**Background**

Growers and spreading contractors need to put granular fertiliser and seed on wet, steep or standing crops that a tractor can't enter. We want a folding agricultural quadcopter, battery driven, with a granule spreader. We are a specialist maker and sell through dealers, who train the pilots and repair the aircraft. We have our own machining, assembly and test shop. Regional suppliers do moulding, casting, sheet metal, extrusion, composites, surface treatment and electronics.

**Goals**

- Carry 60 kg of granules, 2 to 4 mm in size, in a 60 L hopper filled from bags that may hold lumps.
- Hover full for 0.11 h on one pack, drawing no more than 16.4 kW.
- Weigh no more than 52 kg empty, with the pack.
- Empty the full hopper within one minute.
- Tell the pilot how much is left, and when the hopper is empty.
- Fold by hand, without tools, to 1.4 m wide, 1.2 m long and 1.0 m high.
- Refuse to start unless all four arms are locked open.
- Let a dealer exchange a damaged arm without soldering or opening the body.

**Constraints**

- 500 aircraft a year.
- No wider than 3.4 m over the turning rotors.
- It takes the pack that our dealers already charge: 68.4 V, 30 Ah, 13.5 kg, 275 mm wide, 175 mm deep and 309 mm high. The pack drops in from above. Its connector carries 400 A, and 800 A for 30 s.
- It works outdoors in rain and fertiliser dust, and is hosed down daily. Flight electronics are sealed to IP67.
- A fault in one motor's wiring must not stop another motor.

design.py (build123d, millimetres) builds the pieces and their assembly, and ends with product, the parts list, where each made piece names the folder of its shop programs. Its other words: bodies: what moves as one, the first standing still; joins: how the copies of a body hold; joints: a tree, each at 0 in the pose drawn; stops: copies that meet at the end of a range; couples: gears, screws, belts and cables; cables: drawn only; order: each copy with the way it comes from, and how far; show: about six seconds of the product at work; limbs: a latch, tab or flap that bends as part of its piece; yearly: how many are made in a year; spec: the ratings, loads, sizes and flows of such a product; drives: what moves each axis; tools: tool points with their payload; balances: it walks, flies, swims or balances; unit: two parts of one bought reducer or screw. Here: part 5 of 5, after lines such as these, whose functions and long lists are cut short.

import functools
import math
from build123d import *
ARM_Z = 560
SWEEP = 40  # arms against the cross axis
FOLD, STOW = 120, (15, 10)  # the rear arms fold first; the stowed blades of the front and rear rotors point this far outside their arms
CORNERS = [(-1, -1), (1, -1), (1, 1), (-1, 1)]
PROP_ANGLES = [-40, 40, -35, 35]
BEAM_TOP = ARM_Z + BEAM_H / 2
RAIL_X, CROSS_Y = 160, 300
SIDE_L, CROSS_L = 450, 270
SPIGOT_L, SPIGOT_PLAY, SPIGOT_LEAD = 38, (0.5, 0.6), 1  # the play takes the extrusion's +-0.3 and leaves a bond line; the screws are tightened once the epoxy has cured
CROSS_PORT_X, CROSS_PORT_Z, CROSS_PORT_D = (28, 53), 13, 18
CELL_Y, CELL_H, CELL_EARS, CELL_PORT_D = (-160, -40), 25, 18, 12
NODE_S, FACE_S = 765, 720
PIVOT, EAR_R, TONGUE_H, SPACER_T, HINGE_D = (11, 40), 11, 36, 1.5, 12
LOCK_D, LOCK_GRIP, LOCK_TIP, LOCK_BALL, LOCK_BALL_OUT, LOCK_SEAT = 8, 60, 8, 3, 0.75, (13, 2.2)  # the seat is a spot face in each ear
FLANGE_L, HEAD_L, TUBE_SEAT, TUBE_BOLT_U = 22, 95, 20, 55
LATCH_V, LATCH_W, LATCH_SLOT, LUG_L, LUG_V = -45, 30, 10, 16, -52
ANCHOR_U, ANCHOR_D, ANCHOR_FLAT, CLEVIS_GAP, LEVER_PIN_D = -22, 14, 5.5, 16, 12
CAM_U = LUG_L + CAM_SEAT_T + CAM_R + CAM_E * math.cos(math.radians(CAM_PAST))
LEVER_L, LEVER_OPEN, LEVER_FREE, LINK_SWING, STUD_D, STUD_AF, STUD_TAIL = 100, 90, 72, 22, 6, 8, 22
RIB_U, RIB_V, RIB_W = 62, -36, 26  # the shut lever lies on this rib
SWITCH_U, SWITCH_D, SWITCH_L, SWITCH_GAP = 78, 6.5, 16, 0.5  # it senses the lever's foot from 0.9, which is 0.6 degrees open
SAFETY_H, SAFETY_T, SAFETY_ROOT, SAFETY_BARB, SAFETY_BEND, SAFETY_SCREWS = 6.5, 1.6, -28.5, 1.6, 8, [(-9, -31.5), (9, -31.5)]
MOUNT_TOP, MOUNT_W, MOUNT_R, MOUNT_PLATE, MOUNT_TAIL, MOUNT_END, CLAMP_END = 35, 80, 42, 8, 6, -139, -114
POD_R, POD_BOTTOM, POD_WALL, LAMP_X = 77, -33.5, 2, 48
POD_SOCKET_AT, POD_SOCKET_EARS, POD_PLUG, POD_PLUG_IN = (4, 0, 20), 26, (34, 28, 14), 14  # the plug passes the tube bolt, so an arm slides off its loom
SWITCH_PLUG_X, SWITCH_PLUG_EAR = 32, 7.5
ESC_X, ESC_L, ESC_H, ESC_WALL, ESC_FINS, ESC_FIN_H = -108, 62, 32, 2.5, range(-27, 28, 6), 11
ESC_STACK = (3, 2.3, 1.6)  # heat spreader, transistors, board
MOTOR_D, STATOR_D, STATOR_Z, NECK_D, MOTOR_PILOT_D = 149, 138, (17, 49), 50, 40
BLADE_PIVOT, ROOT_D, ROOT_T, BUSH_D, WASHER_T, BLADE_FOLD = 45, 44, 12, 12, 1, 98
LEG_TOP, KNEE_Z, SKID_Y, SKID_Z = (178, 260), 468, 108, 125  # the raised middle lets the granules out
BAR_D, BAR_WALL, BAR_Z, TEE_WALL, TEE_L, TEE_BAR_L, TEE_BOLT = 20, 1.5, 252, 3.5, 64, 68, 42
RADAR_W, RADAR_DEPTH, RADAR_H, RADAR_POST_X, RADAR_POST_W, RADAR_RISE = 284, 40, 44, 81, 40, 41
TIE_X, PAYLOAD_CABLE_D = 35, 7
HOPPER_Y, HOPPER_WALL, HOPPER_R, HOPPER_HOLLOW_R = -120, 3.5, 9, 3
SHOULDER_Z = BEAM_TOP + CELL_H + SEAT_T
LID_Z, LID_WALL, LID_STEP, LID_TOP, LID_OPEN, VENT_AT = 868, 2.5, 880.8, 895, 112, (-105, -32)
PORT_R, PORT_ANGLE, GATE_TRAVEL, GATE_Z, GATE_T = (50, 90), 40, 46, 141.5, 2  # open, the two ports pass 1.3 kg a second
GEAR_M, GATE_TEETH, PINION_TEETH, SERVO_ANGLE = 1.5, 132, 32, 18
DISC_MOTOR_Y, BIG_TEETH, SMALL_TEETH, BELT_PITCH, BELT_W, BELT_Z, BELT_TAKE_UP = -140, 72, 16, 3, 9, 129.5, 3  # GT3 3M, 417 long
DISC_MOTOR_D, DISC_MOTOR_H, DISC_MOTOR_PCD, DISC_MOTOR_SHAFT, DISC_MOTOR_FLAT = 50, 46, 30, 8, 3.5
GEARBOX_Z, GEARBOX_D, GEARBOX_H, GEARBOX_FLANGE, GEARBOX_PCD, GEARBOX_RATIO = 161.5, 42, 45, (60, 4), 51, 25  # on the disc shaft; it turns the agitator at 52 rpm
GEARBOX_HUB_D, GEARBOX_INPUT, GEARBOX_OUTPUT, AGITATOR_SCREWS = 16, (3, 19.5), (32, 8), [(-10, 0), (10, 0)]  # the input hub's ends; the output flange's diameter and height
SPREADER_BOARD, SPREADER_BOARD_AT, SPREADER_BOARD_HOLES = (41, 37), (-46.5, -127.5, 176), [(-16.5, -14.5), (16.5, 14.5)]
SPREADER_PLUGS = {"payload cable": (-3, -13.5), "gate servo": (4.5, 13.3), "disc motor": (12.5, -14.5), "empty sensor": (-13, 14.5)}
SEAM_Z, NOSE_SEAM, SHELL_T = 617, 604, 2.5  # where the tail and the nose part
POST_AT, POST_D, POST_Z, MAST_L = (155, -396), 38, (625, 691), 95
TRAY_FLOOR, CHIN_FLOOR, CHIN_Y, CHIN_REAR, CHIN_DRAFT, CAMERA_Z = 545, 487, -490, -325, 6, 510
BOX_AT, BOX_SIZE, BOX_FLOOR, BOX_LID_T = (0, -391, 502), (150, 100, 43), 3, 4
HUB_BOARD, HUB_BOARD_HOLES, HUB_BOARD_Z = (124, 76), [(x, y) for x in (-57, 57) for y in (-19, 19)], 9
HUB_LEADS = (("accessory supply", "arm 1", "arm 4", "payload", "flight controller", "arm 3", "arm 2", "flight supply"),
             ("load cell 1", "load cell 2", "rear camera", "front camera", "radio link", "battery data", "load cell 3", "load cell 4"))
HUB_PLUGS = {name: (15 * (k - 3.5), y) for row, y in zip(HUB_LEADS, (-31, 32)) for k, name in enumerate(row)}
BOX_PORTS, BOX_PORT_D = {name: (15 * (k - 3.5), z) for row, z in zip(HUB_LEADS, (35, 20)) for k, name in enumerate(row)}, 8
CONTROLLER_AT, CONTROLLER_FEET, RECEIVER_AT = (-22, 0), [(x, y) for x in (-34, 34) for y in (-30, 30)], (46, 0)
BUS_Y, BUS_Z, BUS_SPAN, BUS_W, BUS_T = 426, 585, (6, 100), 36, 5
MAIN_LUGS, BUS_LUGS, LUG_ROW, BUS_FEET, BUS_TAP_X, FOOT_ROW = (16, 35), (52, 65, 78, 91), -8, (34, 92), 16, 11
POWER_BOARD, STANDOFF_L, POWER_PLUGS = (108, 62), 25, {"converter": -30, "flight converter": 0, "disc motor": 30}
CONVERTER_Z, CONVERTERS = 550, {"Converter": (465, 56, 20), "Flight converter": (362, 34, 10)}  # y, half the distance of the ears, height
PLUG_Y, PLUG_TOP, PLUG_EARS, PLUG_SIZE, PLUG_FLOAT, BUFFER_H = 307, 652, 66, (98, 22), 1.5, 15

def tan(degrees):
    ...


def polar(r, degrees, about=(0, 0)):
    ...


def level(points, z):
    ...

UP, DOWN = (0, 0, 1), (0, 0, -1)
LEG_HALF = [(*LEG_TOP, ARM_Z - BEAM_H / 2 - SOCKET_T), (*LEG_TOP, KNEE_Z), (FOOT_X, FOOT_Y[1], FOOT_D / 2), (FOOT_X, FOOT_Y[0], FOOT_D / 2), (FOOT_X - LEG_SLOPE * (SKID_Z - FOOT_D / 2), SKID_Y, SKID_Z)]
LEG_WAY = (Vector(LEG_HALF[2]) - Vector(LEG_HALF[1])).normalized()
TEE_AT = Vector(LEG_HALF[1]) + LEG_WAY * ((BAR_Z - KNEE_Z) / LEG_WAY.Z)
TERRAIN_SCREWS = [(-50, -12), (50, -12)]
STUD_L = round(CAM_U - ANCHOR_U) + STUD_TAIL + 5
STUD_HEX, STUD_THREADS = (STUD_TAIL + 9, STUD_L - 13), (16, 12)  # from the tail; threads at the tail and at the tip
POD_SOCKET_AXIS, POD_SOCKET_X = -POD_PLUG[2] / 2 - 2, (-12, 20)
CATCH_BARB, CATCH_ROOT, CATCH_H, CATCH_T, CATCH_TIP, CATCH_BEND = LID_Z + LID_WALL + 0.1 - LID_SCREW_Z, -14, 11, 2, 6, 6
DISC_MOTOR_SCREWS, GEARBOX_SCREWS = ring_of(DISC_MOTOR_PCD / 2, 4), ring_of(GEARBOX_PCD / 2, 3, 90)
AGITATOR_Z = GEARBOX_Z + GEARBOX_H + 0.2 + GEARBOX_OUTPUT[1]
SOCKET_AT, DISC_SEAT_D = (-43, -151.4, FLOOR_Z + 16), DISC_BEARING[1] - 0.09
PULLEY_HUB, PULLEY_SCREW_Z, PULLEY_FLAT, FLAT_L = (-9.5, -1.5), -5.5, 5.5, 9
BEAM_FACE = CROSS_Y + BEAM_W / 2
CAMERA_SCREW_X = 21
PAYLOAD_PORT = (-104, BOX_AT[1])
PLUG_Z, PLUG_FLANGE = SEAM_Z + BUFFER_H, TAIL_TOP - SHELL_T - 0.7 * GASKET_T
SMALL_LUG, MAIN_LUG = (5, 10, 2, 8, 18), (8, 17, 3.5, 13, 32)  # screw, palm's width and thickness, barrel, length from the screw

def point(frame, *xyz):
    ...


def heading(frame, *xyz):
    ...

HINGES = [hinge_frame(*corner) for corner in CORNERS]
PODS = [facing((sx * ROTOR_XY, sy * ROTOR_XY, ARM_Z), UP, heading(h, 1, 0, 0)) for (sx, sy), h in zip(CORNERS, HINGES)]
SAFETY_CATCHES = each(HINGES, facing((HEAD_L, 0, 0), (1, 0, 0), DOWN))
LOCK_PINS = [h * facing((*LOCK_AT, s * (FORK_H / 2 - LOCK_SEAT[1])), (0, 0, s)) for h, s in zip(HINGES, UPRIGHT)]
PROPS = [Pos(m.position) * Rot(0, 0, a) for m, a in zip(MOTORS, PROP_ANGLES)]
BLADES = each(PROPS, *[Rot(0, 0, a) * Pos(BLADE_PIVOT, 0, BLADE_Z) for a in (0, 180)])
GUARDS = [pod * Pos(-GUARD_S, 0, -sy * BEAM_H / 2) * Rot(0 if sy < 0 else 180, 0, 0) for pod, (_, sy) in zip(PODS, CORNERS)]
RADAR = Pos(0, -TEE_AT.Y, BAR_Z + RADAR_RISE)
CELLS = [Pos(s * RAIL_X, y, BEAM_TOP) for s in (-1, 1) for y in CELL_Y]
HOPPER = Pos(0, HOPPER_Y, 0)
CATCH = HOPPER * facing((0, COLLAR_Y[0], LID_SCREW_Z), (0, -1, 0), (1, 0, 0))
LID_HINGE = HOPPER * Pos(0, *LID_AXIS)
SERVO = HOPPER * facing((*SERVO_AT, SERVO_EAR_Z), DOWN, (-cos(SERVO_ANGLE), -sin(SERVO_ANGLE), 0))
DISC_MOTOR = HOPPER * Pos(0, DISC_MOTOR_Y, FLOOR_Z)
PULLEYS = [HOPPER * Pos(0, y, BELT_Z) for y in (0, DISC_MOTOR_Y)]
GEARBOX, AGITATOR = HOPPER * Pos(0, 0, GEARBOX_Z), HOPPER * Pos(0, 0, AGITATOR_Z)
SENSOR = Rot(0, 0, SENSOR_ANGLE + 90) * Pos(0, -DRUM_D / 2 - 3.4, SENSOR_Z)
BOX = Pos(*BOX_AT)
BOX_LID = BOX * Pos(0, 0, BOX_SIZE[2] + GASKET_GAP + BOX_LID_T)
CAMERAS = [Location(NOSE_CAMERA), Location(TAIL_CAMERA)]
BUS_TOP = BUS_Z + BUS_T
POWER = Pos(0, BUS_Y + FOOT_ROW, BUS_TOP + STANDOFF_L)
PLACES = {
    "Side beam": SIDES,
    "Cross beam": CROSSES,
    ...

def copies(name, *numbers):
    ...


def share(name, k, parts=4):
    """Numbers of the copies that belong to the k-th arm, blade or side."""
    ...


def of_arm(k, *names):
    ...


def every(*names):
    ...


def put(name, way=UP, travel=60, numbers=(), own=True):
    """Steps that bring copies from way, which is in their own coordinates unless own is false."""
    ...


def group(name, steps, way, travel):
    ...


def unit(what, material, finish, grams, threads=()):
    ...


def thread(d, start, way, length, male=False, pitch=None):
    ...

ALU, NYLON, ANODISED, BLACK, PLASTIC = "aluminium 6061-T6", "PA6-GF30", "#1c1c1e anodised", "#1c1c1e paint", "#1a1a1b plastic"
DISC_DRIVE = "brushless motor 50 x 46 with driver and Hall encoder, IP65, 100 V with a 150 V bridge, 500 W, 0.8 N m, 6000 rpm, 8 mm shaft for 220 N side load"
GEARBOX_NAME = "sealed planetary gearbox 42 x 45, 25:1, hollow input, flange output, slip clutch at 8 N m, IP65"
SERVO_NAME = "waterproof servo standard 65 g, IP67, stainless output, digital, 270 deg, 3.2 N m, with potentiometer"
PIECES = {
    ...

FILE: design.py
    "Speed controller": unit("speed controller board on a heat spreader, potted, 18S, 100 V with a 150 V bridge, 120 A, 200 A peak, PWM throttle and speed output", "FR4", "green plastic", 150),
    "Navigation lamp": unit("LED navigation lamp 12 V 3 W", "PC", "#222224 plastic", 22), "Arm switch": unit("inductive proximity switch 6.5 x 16, flush, 2 mm on steel and 0.9 on aluminium, 10 to 30 V, NPN, IP67", "stainless steel", "stainless steel", 3),
    "Load cell": unit("button load cell 200 kg, IP67", "stainless steel", "stainless steel", 85, [thread(6, (0, 0, CELL_H), DOWN, 14)]),
    "Obstacle radar": unit("scanning obstacle radar 77 GHz, 12 V 10 W, IP67", "PBT", "#4a4a4c plastic", 420,
                           [thread(4, (s * RADAR_POST_X, 0, 0), UP, 9) for s in (-1, 1)] + [thread(3, p, UP, 8) for p in level(TERRAIN_SCREWS, 0)]),
    "Terrain radar": unit("terrain radar 24 GHz, 12 V 2 W, IP67", "PBT", "#6c6c6e plastic", 80),
    "Camera": unit("Ethernet camera with two LED lamps, 12 V 8 W, IP67", "aluminium", "#4a4a4c paint", 45, [thread(3, (s * CAMERA_SCREW_X, 0, 0), UP, 7) for s in (-1, 1)]),
    "RTK antenna": unit("helical antenna for RTK and 2.4 GHz, with two leads", "ABS", PLASTIC, 25, [thread(4, (0, 0, 0), DOWN, 6, True)]),
    "Antenna mast": unit("hexagon standoff M4 x 95", "aluminium", "aluminium", 10, [thread(4, (0, 0, 0), UP, 10), thread(4, (0, 0, MAST_L), DOWN, 10)]),
    "Board standoff": unit("hexagon standoff M4 x 25, male and female", "brass", "brass", 8, [thread(4, (0, 0, 0), DOWN, 6, True), thread(4, (0, 0, STANDOFF_L), DOWN, 10)]),
    "Box connector": unit("circular connector M8 with plug, keyed, 4 poles of 4 A, 6 of 1.5 A or 12 of 1 A, IP67", "brass", "nickel", 8, [thread(BOX_PORT_D, (0, 0, 0), DOWN, 8, True, 1)]),
    "Damper": unit("rubber buffer 8 x 8, M3", "rubber EPDM", "black rubber", 1.5, [thread(3, (0, 0, 0), DOWN, 4, True), thread(3, (0, 0, 8), DOWN, 6)]),
    "Flight controller": unit("flight controller with inertial sensors, RTK, PWM outputs and two CAN ports, 12 V 6 W, IP67", "aluminium", "aluminium", 170),
    "Radio receiver": unit("radio and video link 2.4 GHz with two Ethernet ports, 12 V 4 W, IP67", "ABS", PLASTIC, 55),
    "Converter": unit("DC converter 36 to 160 V in, 12 V 10 A out, potted", "aluminium", "aluminium", 160),
    "Flight converter": unit("DC converter 36 to 160 V in, 12 V 3 A out, potted", "aluminium", "aluminium", 55),
    "Cable lug": unit("crimped cable lug 10 mm2, M5", "copper", "tin", 5), "Battery lug": unit("crimped cable lug 35 mm2, M8", "copper", "tin", 17),
    "Socket buffer": unit("rubber buffer mount 15 x 15 M4, two tapped holes", "rubber EPDM", "black rubber", 7, [thread(4, (0, 0, 0), UP, 5.8), thread(4, (0, 0, BUFFER_H), DOWN, 5.8)]),
    "Thermal pad": unit("thermal gap pad 40 x 3.5, 5 W/mK", "silicone rubber", "grey rubber", 13),
    "Lid seal": unit("lip seal profile 14 x 6.5, soft EPDM, joined to a ring", "rubber EPDM", "black rubber", 45), "Neck sleeve": unit("spacer sleeve 5.3 x 8 x 8", "stainless steel", "stainless steel", 1.8),
    "Agitator gearbox case": unit(GEARBOX_NAME, "stainless steel", "stainless steel", 210), "Agitator gearbox input": unit(GEARBOX_NAME, "stainless steel", "stainless steel", 20),
    "Agitator gearbox output": unit(GEARBOX_NAME, "stainless steel", "stainless steel", 70, [thread(4, p, DOWN, 7) for p in level(AGITATOR_SCREWS, AGITATOR_Z - GEARBOX_Z)]),
    "Cable tie": unit("black UV-stabilised nylon tie, 4.8 wide, drawn round bar and cable", "pa66", PLASTIC, 1.45),
    "Battery socket": unit("floating battery connector, 8 upright power blades and a tongue with 4 data contacts, 100 V 400 A, 800 A for 30 s, sealed", "PBT", PLASTIC, 170),
    "Battery": unit("lithium battery pack 18S, 68.4 V 30 Ah, 78.3 V charged, with protection, thermistor, fuse, power switch and finger-proof contacts", "lithium cells in PC", "#38383a plastic", 13500),
    **{name: unit("push-in breather vent 20", "PP", "#77777a plastic", 9) for name in ("Lid vent", "Tail vent")},
    "Disc motor case": unit(DISC_DRIVE, "aluminium", BLACK, 330, [thread(3, p, UP, 7) for p in level(DISC_MOTOR_SCREWS, 0)]), "Disc motor shaft": unit(DISC_DRIVE, "stainless steel", "stainless steel", 21),
    "Disc pulley": unit("timing pulley GT3 3M, 72 teeth, bore 12", "aluminium", "aluminium", 125, [thread(4, (0, 6, PULLEY_SCREW_Z), (0, 1, 0), 7)]),
    "Motor pulley": unit("timing pulley GT3 3M, 16 teeth, bore 8", "aluminium", "aluminium", 8, [thread(4, (0, DISC_MOTOR_SHAFT / 2, PULLEY_SCREW_Z), (0, 1, 0), 5)]),
    "Disc belt": unit("timing belt GT3 417-3M-9", "rubber CR", "black rubber", 9),
    "Gate servo case": unit(SERVO_NAME, "pa6, glass-filled", PLASTIC, 64), "Gate servo output": unit(SERVO_NAME, "stainless steel", "stainless steel", 1.2, [thread(3, (0, 0, 15.4), DOWN, 5.3)]),
    "Gate pinion": unit("servo gear, module 1.5, 32 teeth, 25-tooth spline", "stainless steel 304", "stainless steel", 47),
    "Empty sensor": unit("24 GHz radar level sensor for dry granules, reads through plastic walls to 100 mm, 5 to 24 V, 60 mA, NPN, four leads", "ABS", PLASTIC, 6),
}
for name in ("Hopper screw", "Neck bolt", "Disc screw, thread lock", "Agitator screw, thread lock", "Lid hinge screw", "Catch screw", "Catch nut", "Disc bearing outer ring", "Disc bearing inner ring",
             "Gearbox screw", "Jack screw", "Disc motor screw", "Pinion screw", "Pulley set screw"):  # these touch the fertiliser; the bearings have two rubber seals
    PIECES[name].update(material="stainless steel", finish="stainless steel")
PIECES["Latch stud"]["threads"] = [thread(STUD_D, (0, 0, 0), UP, STUD_THREADS[0], True), thread(STUD_D, (0, 0, STUD_L), DOWN, STUD_THREADS[1], True)]
PIECES["Lever pin"]["threads"] = [thread(STUD_D, (-LEVER_PIN_D / 2, 0, 0), (1, 0, 0), LEVER_PIN_D)]
PIECES["Avionics box"]["threads"] = [thread(BOX_PORT_D, (x, -BOX_SIZE[1] / 2, z), (0, 1, 0), 3, pitch=1) for x, z in BOX_PORTS.values()]
PIECES["Nose tray"]["threads"] = [thread(12, (*PAYLOAD_PORT, CHIN_FLOOR), UP, 7, pitch=1.5)]

BLADE_COPIES = [f"{('Clockwise', 'Anticlockwise')[k % 2]} propeller blade-{k // 2 * 2 + b + 1}" for k in range(4) for b in (0, 1)]
GUARD_COPIES = every("Front hinge guard", "Rear hinge guard")
BODIES = {"frame": ["Side beam-1"]}
JOINTS, STOPS, JOINS, DRIVES, LIMBS = [], [], [], [], []


def hinge(name, on, frame, way=UP, **more):
    return {"name": name, "type": "hinge", "on": on, "moves": name, "at": list(frame.position), "axis": list(heading(frame, *way)), **more}


for k in range(4):
    n, arm, rotor, link, lever, safety, lock = k + 1, *[f"{name} {k + 1}" for name in ("arm", "rotor", "latch link", "latch lever", "safety catch", "fold lock")]
    BODIES[arm] = of_arm(k, "Arm head", "Cam seat", "Cam seat screw", "Safety catch", "Safety catch screw", "Arm switch", "Arm tube", "Tube bolt", "Tube nut", "Tube liner", "Motor mount", "Pod dowel", "Clamp cap", "Clamp screw",
                         "Motor screw, thread lock", "Pod cover", "Pod cover screw", "Navigation lamp", "Speed controller", "Speed controller screw", "Controller case", "Controller case screw", "Motor base", "Motor stator",
                         "Motor bearing outer ring", "Bearing wave washer", "Bearing cover", "Tongue bush", "Pod socket", "Pod socket screw", "Pod plug", "Switch plug", "Switch plug screw")
    BODIES[rotor] = of_arm(k, "Motor bearing inner ring", "Bearing spacer", "Motor shaft", "Shaft circlip", "Motor bell", "Motor magnet ring", "Lower propeller clamp", "Upper propeller clamp", "Hub screw, thread lock",
                           "Blade bush", "Blade washer", "Blade bolt, thread lock")
    BODIES[link] = of_arm(k, "Latch pin", "Lever pin", "Latch stud", "Latch spring washer", "Latch nut")
    BODIES[lever], BODIES[lock] = of_arm(k, "Latch lever"), of_arm(k, "Fold lock pin")
    balls = {f"lock ball {b}": LOCK_BALL_OUT for b in share("Fold lock ball", k)}
    stowed = -CORNERS[k][1] * 90  # the blades lie back along the arm before it is folded
    unhooked = {safety: SAFETY_BEND, lever: LEVER_FREE}
    unlatched = {**unhooked, link: LINK_SWING, **balls, lock: LOCK_GRIP + LOCK_TIP, rotor: 90 - SWEEP - abs(PROP_ANGLES[k]) + STOW[k > 1], f"blade {2 * n - 1}": stowed, f"blade {2 * n}": -stowed}
    JOINTS += [hinge(link, "frame", HINGES[k] * Pos(ANCHOR_U, LATCH_V), DOWN, range=[0, LINK_SWING], after=unhooked, holds_by=[f"Latch lever-{n}", f"Cam seat-{n}"]),
               hinge(lever, link, HINGES[k] * Pos(CAM_U, LATCH_V), DOWN, range=[0, LEVER_OPEN], after={safety: SAFETY_BEND}, holds_by=[f"Safety catch-{n}", f"Latch lever-{n}"]),
               {**hinge(lock, "frame", LOCK_PINS[k], range=[0, LOCK_GRIP + LOCK_TIP], after=balls, comes_out=True, holds_by=[f"Fold lock ball-{2 * n}", f"Hinge fork-{n}"]), "type": "slide"},
               hinge(arm, "frame", HINGES[k] * Pos(*PIVOT), range=[0, FOLD], after=unlatched, holds_by=[f"Latch lever-{n}", f"Cam seat-{n}"]),  # folded, the lock pin holds it
               hinge(rotor, arm, PROPS[k], DOWN if k % 2 == 0 else UP)]
    LIMBS.append({"name": safety, "of": f"Safety catch-{n}", "box": [[-4.4, -60, SAFETY_H - SAFETY_T - 0.5], [4.4, SAFETY_ROOT - 0.5, SAFETY_H + 3]],
                  "at": list(point(SAFETY_CATCHES[k], 0, SAFETY_ROOT - 0.5, SAFETY_H - SAFETY_T / 2)), "axis": list(heading(SAFETY_CATCHES[k], 1, 0, 0)), "range": [0, SAFETY_BEND]})
    STOPS += [{"joint": arm, "at": at, "between": [f"Arm head-{n}", f"Hinge fork-{n}"]} for at in (0, FOLD)] + [{"joint": lever, "at": 0, "between": [f"Latch lever-{n}", f"Arm head-{n}"]}]
    STOPS += [{"joint": lever, "at": LEVER_OPEN, "between": [f"Latch lever-{n}", f"Latch stud-{n}"]}, {"joint": link, "at": LINK_SWING, "between": [f"Latch stud-{n}", f"Hinge fork-{n}"]}]
    for b in (2 * k, 2 * k + 1):
        BODIES[f"lock ball {b + 1}"] = [f"Fold lock ball-{b + 1}"]
        JOINTS.append({**hinge(f"lock ball {b + 1}", lock, PLACES["Fold lock ball"][b], (-1, 0, 0), range=[0, LOCK_BALL_OUT], holds_by=[f"Fold lock ball-{b + 1}", f"Fold lock pin-{n}"]), "type": "slide"})
        JOINS += [[f"Fork bush-{b + 1}", f"Hinge fork-{n}", "press"], [f"Tongue bush-{b + 1}", f"Arm head-{n}", "press"]]
        BODIES[f"blade {b + 1}"] = [BLADE_COPIES[b], f"Blade friction ring-{b + 1}"]
        JOINTS.append(hinge(f"blade {b + 1}", rotor, BLADES[b], range=[-BLADE_FOLD, BLADE_FOLD], holds_by=[f"Blade washer-{2 * b + 2}", f"Blade friction ring-{b + 1}"]))
    DRIVES.append({"joint": rotor, "by": [f"Motor stator-{n}", f"Motor magnet ring-{n}"], "rated": 25, "peak": 42, "speed": 14400})  # 45 KV is 0.21 N m/A, and the controller gives 120 A, 200 A peak
    JOINS += [[f"{a}-{n}", f"{b}-{n}", how] for a, b, how in (
        ("Arm tube", "Arm head", "glue"), ("Arm switch", "Arm head", "glue"), ("Pod dowel", "Motor mount", "press"), ("Tube liner", "Arm tube", "glue"), ("Clamp cap", "Arm tube", "clamp"), ("Motor stator", "Motor base", "glue"),
        ("Motor magnet ring", "Motor bell", "glue"), ("Motor shaft", "Motor bell", "press"), ("Bearing cover", "Motor base", "press"), ("Navigation lamp", "Pod cover", "snap"),
        ("Pod plug", "Pod socket", "press"))]
    # inner rings have a light drive fit (k5) and are drawn line to line, as on the disc shaft
    JOINS += [[f"Motor bearing outer ring-{2 * k + 1}", f"Motor base-{n}", "press"]] + [[ring, f"Motor shaft-{n}", "press"] for ring in of_arm(k, "Motor bearing inner ring")]
    JOINS.append([f"Foot-{n}", f"Leg-{1 if CORNERS[k][0] < 0 else 2}", "press"])
    node = f"{'Left' if CORNERS[k][0] < 0 else 'Right'} node-{1 + (k > 1)}"
    JOINS += [[node, f"Side beam-{1 + (CORNERS[k][0] > 0)}", "glue"], [node, f"Cross beam-{1 + (k > 1)}", "glue"]]

BODIES["disc"] = every("Disc bearing inner ring", "Disc shaft", "Spreading disc", "Agitator gearbox input", "Disc washer", "Disc screw, thread lock", "Disc pulley") + ["Pulley set screw-1"]
BODIES["disc motor"] = every("Disc motor shaft", "Motor pulley") + ["Pulley set screw-2"]
BODIES["agitator"] = every("Agitator gearbox output", "Agitator", "Agitator screw, thread lock")
BODIES["gate"], BODIES["gate servo"], BODIES["lid"] = ["Gate-1"], every("Gate servo output", "Gate pinion", "Pinion screw"), every("Lid", "Lid seal", "Lid vent")
JOINTS += [hinge("disc", "frame", PULLEYS[0]), hinge("agitator", "frame", AGITATOR),
           hinge("disc motor", "frame", DISC_MOTOR), hinge("gate", "frame", HOPPER * Pos(0, 0, GATE_Z), range=[0, GATE_TRAVEL]), hinge("gate servo", "frame", SERVO, DOWN),
           hinge("lid", "frame", LID_HINGE, (-1, 0, 0), range=[0, LID_OPEN], after={"lid catch": CATCH_BEND}, holds_by="hand")]
STOPS.append({"joint": "lid", "at": LID_OPEN, "between": ["Lid-1", "Lid hinge-1"]})
DRIVES += [{"joint": "disc", "by": every("Disc motor case", "Disc motor shaft"), "rated": 3.5, "peak": 7, "speed": 7800},
           {"joint": "gate", "by": every("Gate servo case", "Gate servo output"), "rated": 4, "peak": 12, "speed": 60}]
JOINS += [["Disc bearing outer ring-1", "Spreader guard-1", "press"], ["Disc bearing outer ring-2", "Spreader housing-1", "press"], ["Shaft seal-1", "Spreader housing-1", "press"],
          *[[ring, "Disc shaft-1", "press"] for ring in copies("Disc bearing inner ring")], *[[nut, "Hopper-1", "crimp"] for nut in copies("Neck nut")],  # rivet nuts are upset behind the wall
          *[[nut, f"Side beam-{s + 1}", "crimp"] for s in (0, 1) for nut in copies("Guide rivet nut", *share("Guide rivet nut", s, 2))],
          *[[grommet, f"Cross beam-{s + 1}", "snap"] for s in (0, 1) for grommet in copies("Harness grommet", *share("Harness grommet", s, 2))],
          *[[f"Load cell grommet-{n}", f"Side beam-{n}", "snap"] for n in (1, 2)],
          *[[wiper, "Spreader housing-1", "glue"] for wiper in copies("Gate wiper")], ["Thermal pad-1", "Disc motor case-1", "glue"],
          ["Tail gasket-1", "Tail cover-1", "glue"], ["Socket collar-1", "Battery socket-1", "glue"], ["Tail vent-1", "Tail tray-1", "snap"], *[[tie, "Crossbar-1", "tie"] for tie in copies("Cable tie")],
          ["Neck seal-1", "Spreader housing-1", "glue"], ["Drive gasket-1", "Drive cover-1", "glue"], ["Avionics gasket-1", "Avionics lid-1", "glue"],
          ["Empty sensor-1", "Spreader housing-1", "glue"], ["Lid seal-1", "Lid-1", "press"], ["Lid vent-1", "Lid-1", "snap"], ["Lump screen-1", "Hopper-1", "rests"],
          *[["Battery-1", guide, "snap"] for guide in copies("Battery guide")]]


# Order of assembly

def arm_steps(k):
    n, h = k + 1, HINGES[k]
    mine = lambda name, way=UP, travel=60: put(name, way, travel, share(name, k))
    bearing = lambda b, way: [{"put": [f"Motor bearing outer ring-{b}", f"Motor bearing inner ring-{b}"], "from": list(way), "travel": 30}]
    bell = mine("Motor bell") + mine("Motor magnet ring", DOWN) + mine("Motor shaft", UP, 80) + [{**bearing(2 * k + 2, DOWN)[0], "travel": 60}]
    motor = (mine("Motor base") + bearing(2 * k + 1, DOWN) + mine("Bearing spacer") + mine("Bearing wave washer") + mine("Motor stator") + group(f"bell {n}", bell, UP, 70)
             + mine("Shaft circlip", DOWN, 20) + mine("Bearing cover", DOWN, 20))
    controller = mine("Controller case") + mine("Speed controller") + mine("Speed controller screw")
    pod = (mine("Motor mount") + mine("Pod dowel") + group(f"motor {n}", motor, UP, 30) + mine("Motor screw, thread lock") + group(f"controller {n}", controller, UP, 40) + mine("Controller case screw")
           + mine("Switch plug", DOWN) + mine("Switch plug screw") + mine("Pod socket", DOWN) + mine("Pod socket screw"))
    arm = (mine("Arm head") + mine("Tongue bush", UP, 30) + mine("Cam seat", (1, 0, 0), 15) + mine("Cam seat screw", UP, 30) + mine("Safety catch", UP, 15) + mine("Safety catch screw", UP, 20)
           + mine("Arm tube", (1, 0, 0), 90) + mine("Arm switch", DOWN, 25) + mine("Tube bolt", UP, 80) + mine("Tube nut") + mine("Tube liner", DOWN, 70))
    lever = mine("Latch lever") + mine("Lever pin", UP, 40)
    fork = (mine("Hinge fork") + mine("Fork bush", UP, 20) + mine("Latch pin", UP, 50) + mine("Latch stud", UP, 50) + put("Latch spring washer", UP, 30, [2 * k + 1]) + put("Latch spring washer", DOWN, 30, [2 * k + 2])
            + mine("Latch nut", UP, 30))
    return (group(f"fork {n}", fork, heading(h, 1, 0, 0), 20) + mine("Fork screw, thread lock") + group(f"arm {n}", arm, heading(h, 1, 0, 0), 60)  # the arm slides on over its loom
            + [{"put": of_arm(k, "Hinge spacer"), "from": list(heading(h, 0, 1, 0)), "travel": 30}] + mine("Hinge bolt", UP, 75) + mine("Hinge washer") + mine("Hinge screw, thread lock")
            + [{"group": f"lever {n}", "steps": lever}, {"put": [f"@lever {n}"], "path": [list(heading(h, 12, 0, 0)), list(heading(h, 0, -40, 0))]}]  # it is wound onto the swung-out stud
            + [{"put": [GUARD_COPIES[k]], "from": list(heading(GUARDS[k], *UP)), "travel": 50}] + mine("Hinge guard screw")
            + group(f"pod {n}", pod, UP, 40) + mine("Clamp cap", DOWN) + mine("Clamp screw")
            + [{"put": [f"Pod plug-{n}"], "path": [list(heading(PODS[k], -POD_PLUG_IN - 2, 0, 0)), [0, 0, -60]]}]
            + group(f"pod cover {n}", mine("Pod cover") + mine("Navigation lamp", DOWN), DOWN, 80) + mine("Pod cover screw"))


def side_steps(s, node):
    front, rear = (1, 2)
    return (put("Side beam", numbers=[s + 1]) + put(node, (0, -1, 0), 50, [front], False) + put(node, (0, 1, 0), 50, [rear], False) + put("Beam screw, thread lock", numbers=range(8 * s + 1, 8 * s + 9))
            + put("Guide rivet nut", numbers=share("Guide rivet nut", s, 2)) + put("Battery guide", numbers=[s + 1]) + put("Guide screw", numbers=share("Guide screw", s, 2)))


def leg_steps(s, corners):
    feet = [{"put": [f"Foot-{k + 1}"], "along": f"Leg-{s + 1}"} for k in corners]
    numbers = [k + 1 for k in corners]
    return put("Leg", numbers=[s + 1]) + feet + put("Leg socket", DOWN, 50, numbers) + put("Socket bolt", numbers=numbers) + put("Socket nut", numbers=numbers)


def through_mouth(name):
    """Down through the hopper's mouth and out to its shoulders."""
    return [{"put": copies(name, *share(name, k, 2)), "path": [[0, 0, 30], [-side * 50, 0, 0], [0, 0, 300]]} for k, side in enumerate((-1, 1))]


def disc_bearing(n, way):
    return [{"put": [f"Disc bearing outer ring-{n}", f"Disc bearing inner ring-{n}"], "from": list(way), "travel": 40}]


SPREADER_STEPS = [
    *put("Spreader housing"), *put("Neck seal", travel=30), *disc_bearing(2, DOWN), *put("Disc motor O-ring"), {"put": every("Disc motor case", "Disc motor shaft"), "from": list(UP), "travel": 90},
    *put("Motor slide", DOWN), *put("Disc motor screw"), *put("Jack screw", travel=20), *put("Servo O-ring"),
    {"put": every("Gate servo case", "Gate servo output"), "from": list(UP), "travel": 70}, *put("Servo screw"), *put("Empty sensor"), *put("Connector nut", own=False),
    *put("Payload connector"), *put("Spreader board"), *put("Spreader board screw"), *put("Thermal pad"), *group("drive cover", put("Drive cover") + put("Drive gasket", DOWN), UP, 40),
    *put("Drive cover screw"), *put("Gate wiper", DOWN), *put("Gate", DOWN), *put("Gate pinion", DOWN), *put("Pinion screw"),
    *group("disc shaft", put("Disc shaft") + put("Disc pulley", DOWN, 80) + put("Pulley set screw", numbers=[1]), DOWN, 70),  # a tube backs the bearing's inner ring through the empty seat of the seal
    *put("Shaft seal"), *put("Motor pulley", DOWN), *put("Pulley set screw", travel=12, numbers=[2]),  # the seal's lip passes the shaft's flats on a sleeve
    {"put": ["Disc belt-1"], "in_place": "wound"},  # an endless belt, laid over both pulleys with the motor slid in
    *group("spreader guard", put("Spreader guard") + disc_bearing(1, UP), DOWN, 80), *put("Drum screw"),
    *put("Spreading disc", DOWN), *put("Disc washer"), *put("Disc screw, thread lock"),
    {"put": every("Agitator gearbox case", "Agitator gearbox input", "Agitator gearbox output"), "from": list(UP), "travel": 50}, *put("Gearbox screw"), *put("Agitator", travel=80), *put("Agitator screw, thread lock")]
AVIONICS_STEPS = [
    *put("Avionics box"), *put("Hub board"), *put("Hub board screw"), *put("Box connector"), *group("avionics lid", put("Avionics lid") + put("Avionics gasket", DOWN), UP, 40),
    *put("Avionics lid screw"), *put("Damper"), *put("Flight controller"),
    *put("Flight controller screw"), *put("Radio receiver"), *put("Receiver screw")]
NOSE_STEPS = [
    *put("Nose tray"), *put("Camera", numbers=[1]), *put("Camera screw", travel=20, numbers=[1, 2]), *put("Cable gland"), *group("avionics", AVIONICS_STEPS, UP, 110), *put("Avionics box screw"),
    *put("Antenna mast"), *put("Mast screw"), *put("RTK antenna")]
TAIL_STEPS = [
    *put("Tail tray"), *put("Tail vent"), *put("Converter"), *put("Flight converter"), *put("Converter screw"), *put("Camera", numbers=[2]), *put("Camera screw", travel=20, numbers=[3, 4]),
    *put("Busbar", own=False), *put("Busbar screw"), *put("Cable lug"), *put("Lug screw"), *put("Battery lug"), *put("Battery lug screw"), *put("Board standoff"), *put("Power board"), *put("Power board screw"),
    *put("Socket buffer"), *put("Battery socket"), *put("Battery socket screw", travel=20), *put("Socket collar")]
HOPPER_STEPS = [*put("Hopper"), *put("Neck nut"), *put("Lid hinge", (0, 1, 0)), *put("Lid hinge screw"), *put("Lid catch"), *put("Catch screw"), *put("Catch nut")]
# The loom is laid through beams and nodes as they are joined. An arm's crimped contacts are snapped into its pod plug once they are through the fork.
ORDER = [
    *side_steps(0, "Left node"), *put("Cross beam", (1, 0, 0), 50, own=False), *group("right side", side_steps(1, "Right node"), (1, 0, 0), 50), *put("Beam screw, thread lock", numbers=range(17, 33)),
    *put("Harness grommet", travel=15), *put("Load cell grommet", travel=15), *put("Load cell"), *put("Load cell screw"),
    *group("left leg", leg_steps(0, (0, 3)), DOWN, 40), *group("right leg", leg_steps(1, (1, 2)), DOWN, 40), *put("Socket screw", travel=30),
    *group("front bar", put("Crossbar", numbers=[1]) + put("Radar post", (-1, 0, 0), 170, [1]) + put("Radar post", (1, 0, 0), 170, [2])
           + group("radars", put("Obstacle radar") + put("Terrain radar", DOWN) + put("Terrain radar screw"), UP, 30) + put("Radar screw", travel=70), (0, -1, 0), 60),
    *put("Crossbar", (0, 1, 0), 60, [2]), *put("Right tee half", travel=30), *put("Left tee half", travel=30), *put("Tee bolt"), *put("Tee nut", travel=20),
    {"put": copies("Cable tie"), "in_place": "tied"},
    *[step for k in range(4) for step in arm_steps(k)],
    *group("nose", NOSE_STEPS, UP, 160), *group("tail", TAIL_STEPS, UP, 120), *put("Tray screw"), *put("Canopy", travel=110), *group("tail cover", put("Tail cover") + put("Tail gasket", DOWN), UP, 80),
    *put("Cover screw", travel=170, numbers=range(1, 5)), *put("Cover screw", travel=130, numbers=range(5, 9)),
    *put("Hopper seat"), *group("hopper", HOPPER_STEPS, UP, 600), *through_mouth("Hopper sleeve"), *through_mouth("Hopper washer"), *through_mouth("Hopper screw"),
    *group("spreader", SPREADER_STEPS, DOWN, 200), *put("Neck sleeve", travel=15), *put("Neck bolt", travel=30),
    *put("Lump screen"), *group("lid", put("Lid") + put("Lid seal", DOWN, 30) + put("Lid vent"), UP, 40), *put("Lid pin", travel=30), *put("Battery", travel=330),
    *put("Lower propeller clamp"), *put("Blade bush"), *put("Blade washer", numbers=range(1, 17, 2)), *put("Clockwise propeller blade"), *put("Anticlockwise propeller blade"),
    *put("Blade friction ring"), *put("Blade washer", numbers=range(2, 17, 2)), *put("Upper propeller clamp"), *put("Hub screw, thread lock"), *put("Blade bolt, thread lock"),
    *[{"put": of_arm(k, "Fold lock pin", "Fold lock ball"), "from": list(heading(LOCK_PINS[k], *UP)), "travel": 75} for k in range(4)]]


# Electrics
# Battery rail, 68.4 V (61.2 V empty, 78.3 V charged): battery (switch, fuse and protection inside) -> socket (400 A, 800 A peak) -> two leads of 35 mm2 a pole -> two busbars; 240 A in loaded hover, 640 A peak.
#   Each speed controller (120 A, 200 A peak) has its own pair of 10 mm2 leads and a keyed plug in the pod. It drives its motor (5 kW) by three phase leads of 10 mm2, and senses the rotor from the windings.
#   With 60 kg in the hopper a front rotor lifts 307 N and takes 4.4 kW, which is 65 A, or 72 A from an empty pack; full thrust takes 160 A.
#   The power board takes the rail through its two standoffs and gives feeds to the converter (2 A), the flight converter (0.3 A) and the disc motor (8.5 A), each by a ceramic fuse that breaks 5 kA.
#   Its surge diode stands off 80 V and clamps at 129 V; the drives' bridges bear 150 V, the converters and capacitors 160 V.
# 12 V flight rail: flight converter, 3 A, with the accessory rail as its stand-by behind a diode -> hub board -> flight controller, radio link, the board's own controller.
# 12 V accessory rail: converter, 10 A -> hub board -> a fuse each for the payload (radars, spreader board), the two cameras and the four lamps.
# 5 V and 3.3 V: made on the hub board, for its controller and the four load cells.
# 6 V: made on the spreader board, for the gate servo and the empty sensor; this board also sets the disc motor's speed.
# Each speed controller has a PWM throttle wire of its own from the flight controller, and a speed wire back to the hub board; a fault in one lead reaches no other motor.
# One CAN bus runs from the flight controller past the hub board to the battery, and is terminated at both ends; a second one goes to the radars and the spreader board.
# The cameras send their video to the radio link by Ethernet. There is no stop button: the handset disarms the motors, and a latch lever that isn't shut blocks arming.
# The leads are sealed into the tail's grommets with silicone

POLE_Y, POLE_Z, POLES_X = 8, POD_SOCKET_AT[2] + POD_SOCKET_AXIS, POD_SOCKET_AT[0] + POD_SOCKET_X[1]  # at the back of the pod socket
CHANNEL_Z, LANES = MOUNT_TOP - MOUNT_PLATE / 2, (16.6, 22.5, 28.4)


def cable(d, finish, *runs):
    """Runs are (body, points); the cable passes each point in the direction from the one before to the one after."""
    stations = [(body, Vector(p)) for body, points in runs for p in points]
    chords = [(b[1] - a[1]).normalized() for a, b in zip(stations, stations[1:])]
    lengths = [(b[1] - a[1]).length for a, b in zip(stations, stations[1:])]
    ways = [chords[0], *[(a * p + b * q).normalized() for a, b, p, q in zip(chords, chords[1:], lengths, lengths[1:])], chords[-1]]
    return {"d": d, "finish": finish, "through": [[body, [round(v, 1) for v in p], [round(v, 3) for v in way]] for (body, p), way in zip(stations, ways)]}


def along(frame, *points):
    return [point(frame, *p) for p in points]


def bent(r, *corners):
    """Straight runs from corner to corner, joined by bends of the radius r."""
    corners = [Vector(c) for c in corners]
    points = corners[:1]
    for before, corner, after in zip(corners, corners[1:], corners[2:]):
        come, go = (corner - before).normalized(), (after - corner).normalized()
        half = come.get_angle(go) / 2
        run = min(r * tan(half), 0.95 * (corner - points[-1]).length, 0.9 * (after - corner).length)
        points += [corner - come * run, corner + (go - come).normalized() * run * tan(half / 2), corner + go * run] if half > 6 else [corner]
    return points + corners[-1:]


def node_way(k, start, lift):
    """From a beam through the node to the fork, lift above the middle of the bores."""
    sx, sy = CORNERS[k]
    entry = {"cross": [(CROSS_L / 2 - SPIGOT_L - 2, CROSS_Y), (RAIL_X + 12, CROSS_Y)], "side": [(RAIL_X, SIDE_L / 2 - SPIGOT_L - 2), (RAIL_X, 250), (RAIL_X + 14, 276)]}[start]
    return [(sx * x, sy * y, ARM_Z + lift) for x, y in entry] + along(PODS[k], (-NODE_S - 18, 0, lift), (-FACE_S - 4, 0, lift))


def past_bolt(k, lift, aside=0):
    """All leads pass the tube bolt on the side of the hinge pin."""
    side = -CORNERS[k][0] * CORNERS[k][1]
    return along(PODS[k], (-FACE_S + 18, side * (5 + aside), lift), (-FACE_S + TUBE_BOLT_U, side * (12 + aside), lift), (-FACE_S + 85, side * (11 + aside), lift))


def arm_way(k, lift, side, start, aside=0):
    """Past the tube bolt, through four loose turns that give the hinge 130 of slack, and into the pod plug."""
    turns = [(-600 + 27 * n, *polar(15, start + 90 * n)) for n in range(17)]
    back = POD_SOCKET_AT[0] + POD_SOCKET_X[0] + POD_PLUG_IN - POD_PLUG[0]
    return past_bolt(k, lift, aside) + along(PODS[k], *turns, (-135, side * 10, -4), *[(x, side * POLE_Y, POLE_Z) for x in (-62, back - 12, back)])


def to_controller(y):
    """Along a channel of the motor mount, and up to the speed controller's board."""
    return [(-72, y, CHANNEL_Z), (ESC_X + 10, max(-24, min(y, 24)), CHANNEL_Z), (ESC_X + 10, 0.75 * y, MOUNT_TOP + ESC_H - ESC_WALL - sum(ESC_STACK))]


def corner_way(sx, sy, lift):
    """From the cross beam round the corner into the side beam."""
    return [(sx * x, sy * y, ARM_Z + lift) for x, y in ((CROSS_L / 2 - SPIGOT_L - 2, CROSS_Y), (RAIL_X - 16, CROSS_Y + 2), (RAIL_X - 3, CROSS_Y - 3), (RAIL_X + 2, CROSS_Y - 16), (RAIL_X, SIDE_L / 2 - SPIGOT_L - 2))]


def beam_port(sx, sy, port, dx=0, dz=0):
    """From a tray through a grommet into the cross beam."""
    x, z = CROSS_PORT_X[port] + dx, ARM_Z + CROSS_PORT_Z + dz
    return [(sx * x, sy * (BEAM_FACE + 6), z), (sx * x, sy * (BEAM_FACE - 3), z), (sx * (x + 16), sy * (CROSS_Y - 2), z - 6)]


def tail_to_nose(sx, lift, dx, dz):
    """From the tail through the side beam into the nose."""
    return beam_port(sx, 1, 1, dx, dz) + corner_way(sx, 1, lift) + corner_way(sx, -1, lift)[::-1] + beam_port(sx, -1, 0, dx, dz)[::-1]


def box_lead(name):
    """Out of a connector of the avionics box and upward."""
    (x, z), front = BOX_PORTS[name], BOX_AT[1] - BOX_SIZE[1] / 2 - 20
    y = front - 13 - 5 * (name in HUB_LEADS[1])
    return [(x, front, BOX_AT[2] + z), (x, y, BOX_AT[2] + z), (x, y, 598 - abs(x) / 2)]


def nose_way(name, sx, port, dx=0):
    """From a connector round the side of the avionics box, to the grommet in the cross beam."""
    *rise, (x, y, z) = box_lead(name)
    return bent(12, *rise, (x, y, z), (sx * 92, y + 30, z), (sx * 92, -352, z), (sx * (CROSS_PORT_X[port] + dx), -343, 573), (sx * (CROSS_PORT_X[port] + dx), -BEAM_FACE - 12, 573))


def behind_leg(z):
    """The payload cable is tied to the front left leg and the crossbar."""
    at = Vector(LEG_HALF[1]) + LEG_WAY * ((z - KNEE_Z) / LEG_WAY.Z)
    return Vector(-at.X, 18 - at.Y, z)

def behind_bar(x, off=0):
    return Vector(x, (BAR_D + PAYLOAD_CABLE_D) / 2 + off - TEE_AT.Y, BAR_Z)


def spreader_plug(name, lead):
    x, y, z = Vector(SPREADER_BOARD_AT) + SPREADER_PLUGS[name]
    return [(x + lead[0], y + lead[1], z + 15), (x, y, z + 5)]


def power_plug(name, *way):
    """Up out of a plug on the power board, and on."""
    x, y, z = point(POWER, POWER_PLUGS[name], 22, 8)
    return [(x, y, z), (x, y, z + 14), *way]


RED, SHEATH = "red rubber", "black rubber"
LUG_Y, CONTROLLER_Z, LINK_Z = BUS_Y + LUG_ROW, BOX_LID.position.Z + 18, BOX_LID.position.Z + 9
CABLES = []
for k, (sx, sy) in enumerate(CORNERS):
    arm, port, start = f"arm {k + 1}", int(sy > 0), 90 * sx * -sy + 270
    for pole, colour, lift in ((1, RED, -3.2), (-1, SHEATH, 3.2)):
        x, z = pole * BUS_LUGS[2 + port if pole == sx else 1 - port], BUS_TOP + SMALL_LUG[3] / 2
        to, low = sx * CROSS_PORT_X[port], ARM_Z + CROSS_PORT_Z + lift
        lug = bent(20, (x, LUG_Y - 12, z), (x, 384, z), (to, 344, low), (to, BEAM_FACE + 12, low))
        way = node_way(k, "cross", lift) if sy > 0 else corner_way(sx, 1, lift) + node_way(k, "side", lift)
        CABLES.append(cable(6, colour, ("frame", lug + beam_port(sx, 1, port, 0, lift) + way), (arm, arm_way(k, lift, pole, start + 60 * pole * sx * sy))))
        loop = [(POLES_X, pole * POLE_Y, POLE_Z), (46, pole * POLE_Y, POLE_Z), (46, pole * 47, 8), (12, pole * 47, 6), (-10, pole * LANES[1], 6), (-28, pole * LANES[1], 9), (-50, pole * LANES[1], CHANNEL_Z)]
        CABLES.append(cable(6, colour, (arm, along(PODS[k], *bent(18, *loop, *to_controller(pole * LANES[1]))))))
    way = node_way(k, "cross", 0) if sy < 0 else corner_way(sx, -1, 0) + node_way(k, "side", 0)
    signal = arm_way(k, 0, 0, start, 4)
    CABLES.append(cable(4, SHEATH, ("frame", nose_way(arm, sx, 1, 3 * sy) + beam_port(sx, -1, 1, 3 * sy, -2) + way), (arm, signal)))  # throttle, speed, the lamp's 12 V and the arm switch's signal
    CABLES.append(cable(2, SHEATH, (arm, along(HINGES[k], (SWITCH_U, RIB_V + SWITCH_GAP + SWITCH_L, 0), (SWITCH_U + 3, -12, 0), (SWITCH_U + 30, 0, 0))  # the arm switch, to its plug
                                    + along(PODS[k], (-500, 0, 0), (-160, 0, 0), *bent(8, (-80, 0, -6), (-10, -6, -12), (SWITCH_PLUG_X, -28, -8), (SWITCH_PLUG_X, -28, 23.5), (SWITCH_PLUG_X, -13, 23.5))))))
    CABLES.append(cable(15, "black fabric", ("frame", along(PODS[k], (-NODE_S - 18, 0, 0), (-FACE_S - 4, 0, 0))), (arm, past_bolt(k, 0))))  # braided sleeve over the leads at the hinge
    for y, end, *dip in ((-LANES[2], (-34, -28), (-46, -27, 30)), (LANES[2], (-34, 28), (-46, 27, 30)), (LANES[0], (-44, -2), (-38, 10, 27), (-50, LANES[0], 31))):  # phases, up through the vents of the motor's base
        CABLES.append(cable(6, SHEATH, (arm, along(PODS[k], *bent(18, (*end, MOUNT_TOP + STATOR_Z[0] - 5), *dip, *to_controller(y))))))
    for d, way in ((3, [(POLES_X, 0, 7), (36, 0, 7), (36, -10, -12), (-20, -18, -6), (-50, -LANES[0], CHANNEL_Z), *to_controller(-LANES[0])]),  # from the socket's signal poles: throttle and speed,
                   (2, [(POLES_X, 0, 15), (44, 0, 17), (44, 22, 23.5), (SWITCH_PLUG_X, 22, 23.5), (SWITCH_PLUG_X, 13, 23.5)]),  # the arm switch's plug,
                   (2, [(POLES_X, 0, POLE_Z), (64, 0, POLE_Z), (60, 20, -10), (LAMP_X, 0, -12), (LAMP_X, 0, POD_BOTTOM)])):  # and the lamp
        CABLES.append(cable(d, SHEATH, (arm, along(PODS[k], *bent(3 * d, *way)))))
for n, at in enumerate(CELLS, 1):
    (x, y, _), middle = at.position, sum(CELL_Y) / 2
    sx, s = math.copysign(1, x), math.copysign(1, middle - y)
    CABLES.append(cable(2, SHEATH, ("frame", [(x, y + s * 12, BEAM_TOP + 16), (x, middle - s * 16, BEAM_TOP + 13), (x, middle - s * 1.5, BEAM_TOP + 2), (x, middle - s * 1.5, BEAM_TOP - 7), (x, middle - 20, ARM_Z + 12),
                                              *corner_way(sx, -1, 6)[::-1], *beam_port(sx, -1, 1, 2 * s, 3)[::-1], *nose_way(f"load cell {n}", sx, 1, 2 * s)[::-1]])))
for sx in (-1, 1):  # antennas, to the flight controller and to the radio link
    foot, y = [(sx * (POST_AT[0] - 10), POST_AT[1], TRAY_FLOOR + SHELL_T + MAST_L), (sx * 135, POST_AT[1], 622)], BOX_AT[1]
    CABLES.append(cable(2.5, SHEATH, ("frame", [*foot, (sx * 70, y, 602), (CONTROLLER_AT[0] + sx * 40, y + 3, CONTROLLER_Z + 8), (CONTROLLER_AT[0] + sx * 28, y + 3, CONTROLLER_Z + 4)])))
    CABLES.append(cable(2.5, SHEATH, ("frame", [*foot, (sx * 80, y + 10, 610), (RECEIVER_AT[0] + sx * 14, y + 13, 593), (RECEIVER_AT[0] + sx * 8, y + 13, LINK_Z + 7)])))
for pole, colour in ((1, RED), (-1, SHEATH)):  # battery socket, two leads to each pole
    for x in MAIN_LUGS:
        z, low = PLUG_Z - 6, BUS_TOP + MAIN_LUG[3] / 2
        CABLES.append(cable(11, colour, ("frame", bent(36, *[(pole * x, y, h) for y, h in ((PLUG_Y + PLUG_SIZE[1] / 2, z), (335, z), (370, low), (LUG_Y - 16, low))]))))
(MAIN_Y, MAIN_EARS, _), (FLIGHT_Y, FLIGHT_EARS, _) = CONVERTERS.values()
CABLES += [
    cable(4, RED, ("frame", bent(12, *power_plug("converter", (-78, MAIN_Y + 4, 637), (-78, MAIN_Y + 8, CONVERTER_Z + 13), (8 - MAIN_EARS, MAIN_Y + 8, CONVERTER_Z + 13))))),
    cable(3, RED, ("frame", bent(9, *power_plug("flight converter", (18, 478, 637), (108, 455, 612), (108, 400, 570), (50, FLIGHT_Y + 9, CONVERTER_Z + 7), (FLIGHT_EARS - 8, FLIGHT_Y + 9, CONVERTER_Z + 7))))),
    cable(4, SHEATH, ("frame", bent(12, (8 - MAIN_EARS, MAIN_Y - 9, CONVERTER_Z + 13), (-70, MAIN_Y - 9, CONVERTER_Z + 13), (-70, 380, 562), (-57.5, 345, 573), (-57.5, 330, 573))
                      + tail_to_nose(-1, -6, 4.5, 0) + nose_way("accessory supply", -1, 0, 4.5)[::-1])),
    cable(3, SHEATH, ("frame", bent(9, (FLIGHT_EARS - 8, FLIGHT_Y - 9, CONVERTER_Z + 7), (48, FLIGHT_Y - 9, CONVERTER_Z + 7), (48, 338, 571), (48, 328, 571)) + tail_to_nose(1, 6, -5, -2) + nose_way("flight supply", 1, 0, -5)[::-1])),
    cable(3, SHEATH, ("frame", bent(9, (0, PLUG_Y + PLUG_SIZE[1] / 2, PLUG_Z - 6), (0, 334, PLUG_Z - 6), (0, 338, 592), (48, 340, 578), (48, 328, 575)) + tail_to_nose(1, 3, -5, 2) + nose_way("battery data", 1, 0, -5)[::-1])),
    # the battery rail for the disc motor; it joins the payload cable at the gland
    cable(4.5, SHEATH, ("frame", bent(14, *power_plug("disc motor", (64, 464, 637), (75, 400, 620), (57.5, 350, 574), (57.5, 330, 573))) + tail_to_nose(1, -6, 3.5, 0)
                        + bent(14, (32.5, -328, 573), (32.5, -344, 573), (-104, -346, 566), (*PAYLOAD_PORT, 545), (*PAYLOAD_PORT, CHIN_FLOOR + 10)))),
    cable(4, SHEATH, ("frame", bent(12, *box_lead("payload")[:2], (-25, -474, 572), (-104, -450, 562), (*PAYLOAD_PORT, 545), (*PAYLOAD_PORT, CHIN_FLOOR + 10)))),
    cable(PAYLOAD_CABLE_D, SHEATH, ("frame", [(*PAYLOAD_PORT, CHIN_FLOOR + 10), (*PAYLOAD_PORT, CHIN_FLOOR - 20), (*PAYLOAD_PORT, CHIN_FLOOR - 26), (-108, PAYLOAD_PORT[1] + 28, CHIN_FLOOR - 50), (-130, -285, 480), (-150, -246, 486), (-172, -236, 468),
                                             behind_leg(440), behind_leg(390), behind_leg(330), behind_bar(-190, 10) + (0, 0, 22), behind_bar(-150, 4), behind_bar(-104, 4), behind_bar(-60, 4), behind_bar(-TIE_X - 3), behind_bar(-TIE_X + 6),
                                             behind_bar(-4, 0) - (0, 0, 26), behind_bar(-24, -4) - (0, 0, 66), *along(HOPPER, Vector(SOCKET_AT) - (0, 42, -3), Vector(SOCKET_AT) - (0, 20, 0))])),
    cable(3, SHEATH, ("frame", [behind_bar(-TIE_X + 6), behind_bar(TIE_X - 8), behind_bar(TIE_X + 4), behind_bar(56, 12) + (0, 0, 22), *along(RADAR, (62, 38, 12), (62, RADAR_DEPTH / 2, 22))])),  # its branch to the radars
    cable(3, SHEATH, ("frame", along(RADAR, (0, -4, -7), (0, 14, -10), (0, 30, 4), (0, RADAR_DEPTH / 2, 18)))),
    # cameras: 12 V from the hub board, Ethernet to the radio link
    *[cable(3, SHEATH, ("frame", bent(9, *along(CAMERAS[1], (s * 1.6, 0, 0), (s * 1.6, 0, -14)), (-108, 455, 606 + 2 * s), (-108, 400, 590), (-48, 345, 573 + 2 * s), (-48, 330, 573 + 2 * s))
                        + tail_to_nose(-1, 4.5 + 1.5 * s, -5, 2 * s) + end))
      for s, end in ((-1, nose_way("rear camera", -1, 0, -5)[::-1]), (1, bent(9, (-23, -328, 575), (-23, -339, 575), (38, -341, LINK_Z), (38, BOX_AT[1] + 27, LINK_Z))))],
    cable(3, SHEATH, ("frame", bent(9, *along(CAMERAS[0], (-1.6, 0, 0), (-1.6, 0, -14)), (-7.5, -472, 522), box_lead("front camera")[0]))),
    cable(3, SHEATH, ("frame", bent(9, *along(CAMERAS[0], (1.6, 0, 0), (1.6, 0, -14)), (14, -478, LINK_Z), (38, -456, LINK_Z), (38, BOX_AT[1] - 27, LINK_Z)))),
    cable(4, SHEATH, ("frame", bent(12, *box_lead("flight controller")[:2], (0, -474, CONTROLLER_Z), (0, BOX_AT[1] - 35, CONTROLLER_Z)))),
    cable(3, SHEATH, ("frame", bent(9, *box_lead("radio link")[:2], (30, -479, LINK_Z), (54, -456, LINK_Z), (54, BOX_AT[1] - 27, LINK_Z)))),
    cable(3, SHEATH, ("frame", [(x, BOX_AT[1] - 10, z) for x, z in ((CONTROLLER_AT[0] + 28, CONTROLLER_Z), (18, CONTROLLER_Z - 4), (RECEIVER_AT[0] - 16, LINK_Z + 2))])),
    # in the spreader's drive housing
    cable(2, SHEATH, ("frame", along(HOPPER, Vector(SOCKET_AT) + (0, 8, 0), Vector(SOCKET_AT) + (-8, 18, 0), (-71, -125, 170), (-72, -128, 186), *spreader_plug("payload cable", (-8, 3))))),
    cable(3, RED, ("frame", along(HOPPER, Vector(SOCKET_AT) + (0, 8, 0), Vector(SOCKET_AT) + (5, 17, 0), (-23.5, DISC_MOTOR_Y + 9, SOCKET_AT[2])))),  # 68 V to the disc motor
    cable(2, SHEATH, ("frame", along(HOPPER, (-DISC_MOTOR_D / 2, DISC_MOTOR_Y, 190), *spreader_plug("disc motor", (3, 1))))),
    cable(2, SHEATH, ("frame", [*along(SERVO, (10, 0, -22.7)), *along(HOPPER, (16, -114, 186), (0, -111, 189), (-22, -112, 191), *spreader_plug("gate servo", (7, 0)))])),
    cable(2, SHEATH, ("frame", along(HOPPER, point(SENSOR, 0, -4, 17), *spreader_plug("empty sensor", (1.5, 4))))),
    # in the avionics box, from each connector to its own plug
    *[cable(2, SHEATH, ("frame", along(BOX, *bent(6, (x, 8 - BOX_SIZE[1] / 2, z), *[(x + 7.5, -30, 26), (x, 5, 27)] * (y > 0), (x, y, z if y < 0 else 27), (x, y, HUB_BOARD_Z + 5)))))
      for (x, z), (_, y) in zip(BOX_PORTS.values(), HUB_PLUGS.values())],
]

ROTORS = lambda turned: {f"rotor {n}": turned for n in (1, 2, 3, 4)}
product = {
    "name": "Agricultural quadcopter drone with granule spreader",
    "yearly": 500,
    "pieces": PIECES,
    "bodies": BODIES,
    "joins": JOINS,
    "joints": JOINTS,
    "stops": STOPS,
    "couples": [{"follows": "disc motor", "drive": "disc", "between": ["Motor pulley-1", "Disc pulley-1"], "belt": "Disc belt-1"},
                {"follows": "agitator", "drive": "disc", "ratio": 1 / GEARBOX_RATIO, "between": ["Agitator gearbox output-1", "Agitator gearbox input-1"], "unit": True},
                {"follows": "gate servo", "drive": "gate", "ratio": -GATE_TEETH / PINION_TEETH, "between": ["Gate pinion-1", "Gate-1"]}],
    "limbs": [*LIMBS, {"name": "lid catch", "of": "Lid catch-1", "box": [[-24.2, CATCH_ROOT + 1.5, CATCH_TIP - 0.5], [24.2, 31, CATCH_H + 1]],
               "at": list(point(CATCH, 0, CATCH_ROOT + 1.5, CATCH_H - CATCH_T / 2)), "axis": [1, 0, 0], "range": [0, CATCH_BEND]}],
    "drives": DRIVES,
    "tools": [{"on": "Hopper-1", "at": [0, HOPPER_Y, SHOULDER_Z], "payload_kg": 60}],
    "balances": True,
    "cables": CABLES,
    "order": ORDER,
    "show": [{"move": ROTORS(720), "seconds": 1.2},
             {"move": {**ROTORS(1800), "disc": 720}, "seconds": 1.2, "steady": True},
             {"move": {**ROTORS(2880), "disc": 1800, "gate": GATE_TRAVEL}, "seconds": 1.2, "steady": True},
             {"move": {**ROTORS(3960), "disc": 2880}, "seconds": 1.2, "steady": True},
             {"move": {**ROTORS(4680), "disc": 3600, "gate": 0}, "seconds": 1.2}],
    "spec": {"grams": 52000, "volts": 68.4, "watts": 16400, "run_hours": 0.11, "use": "outdoor"},
}
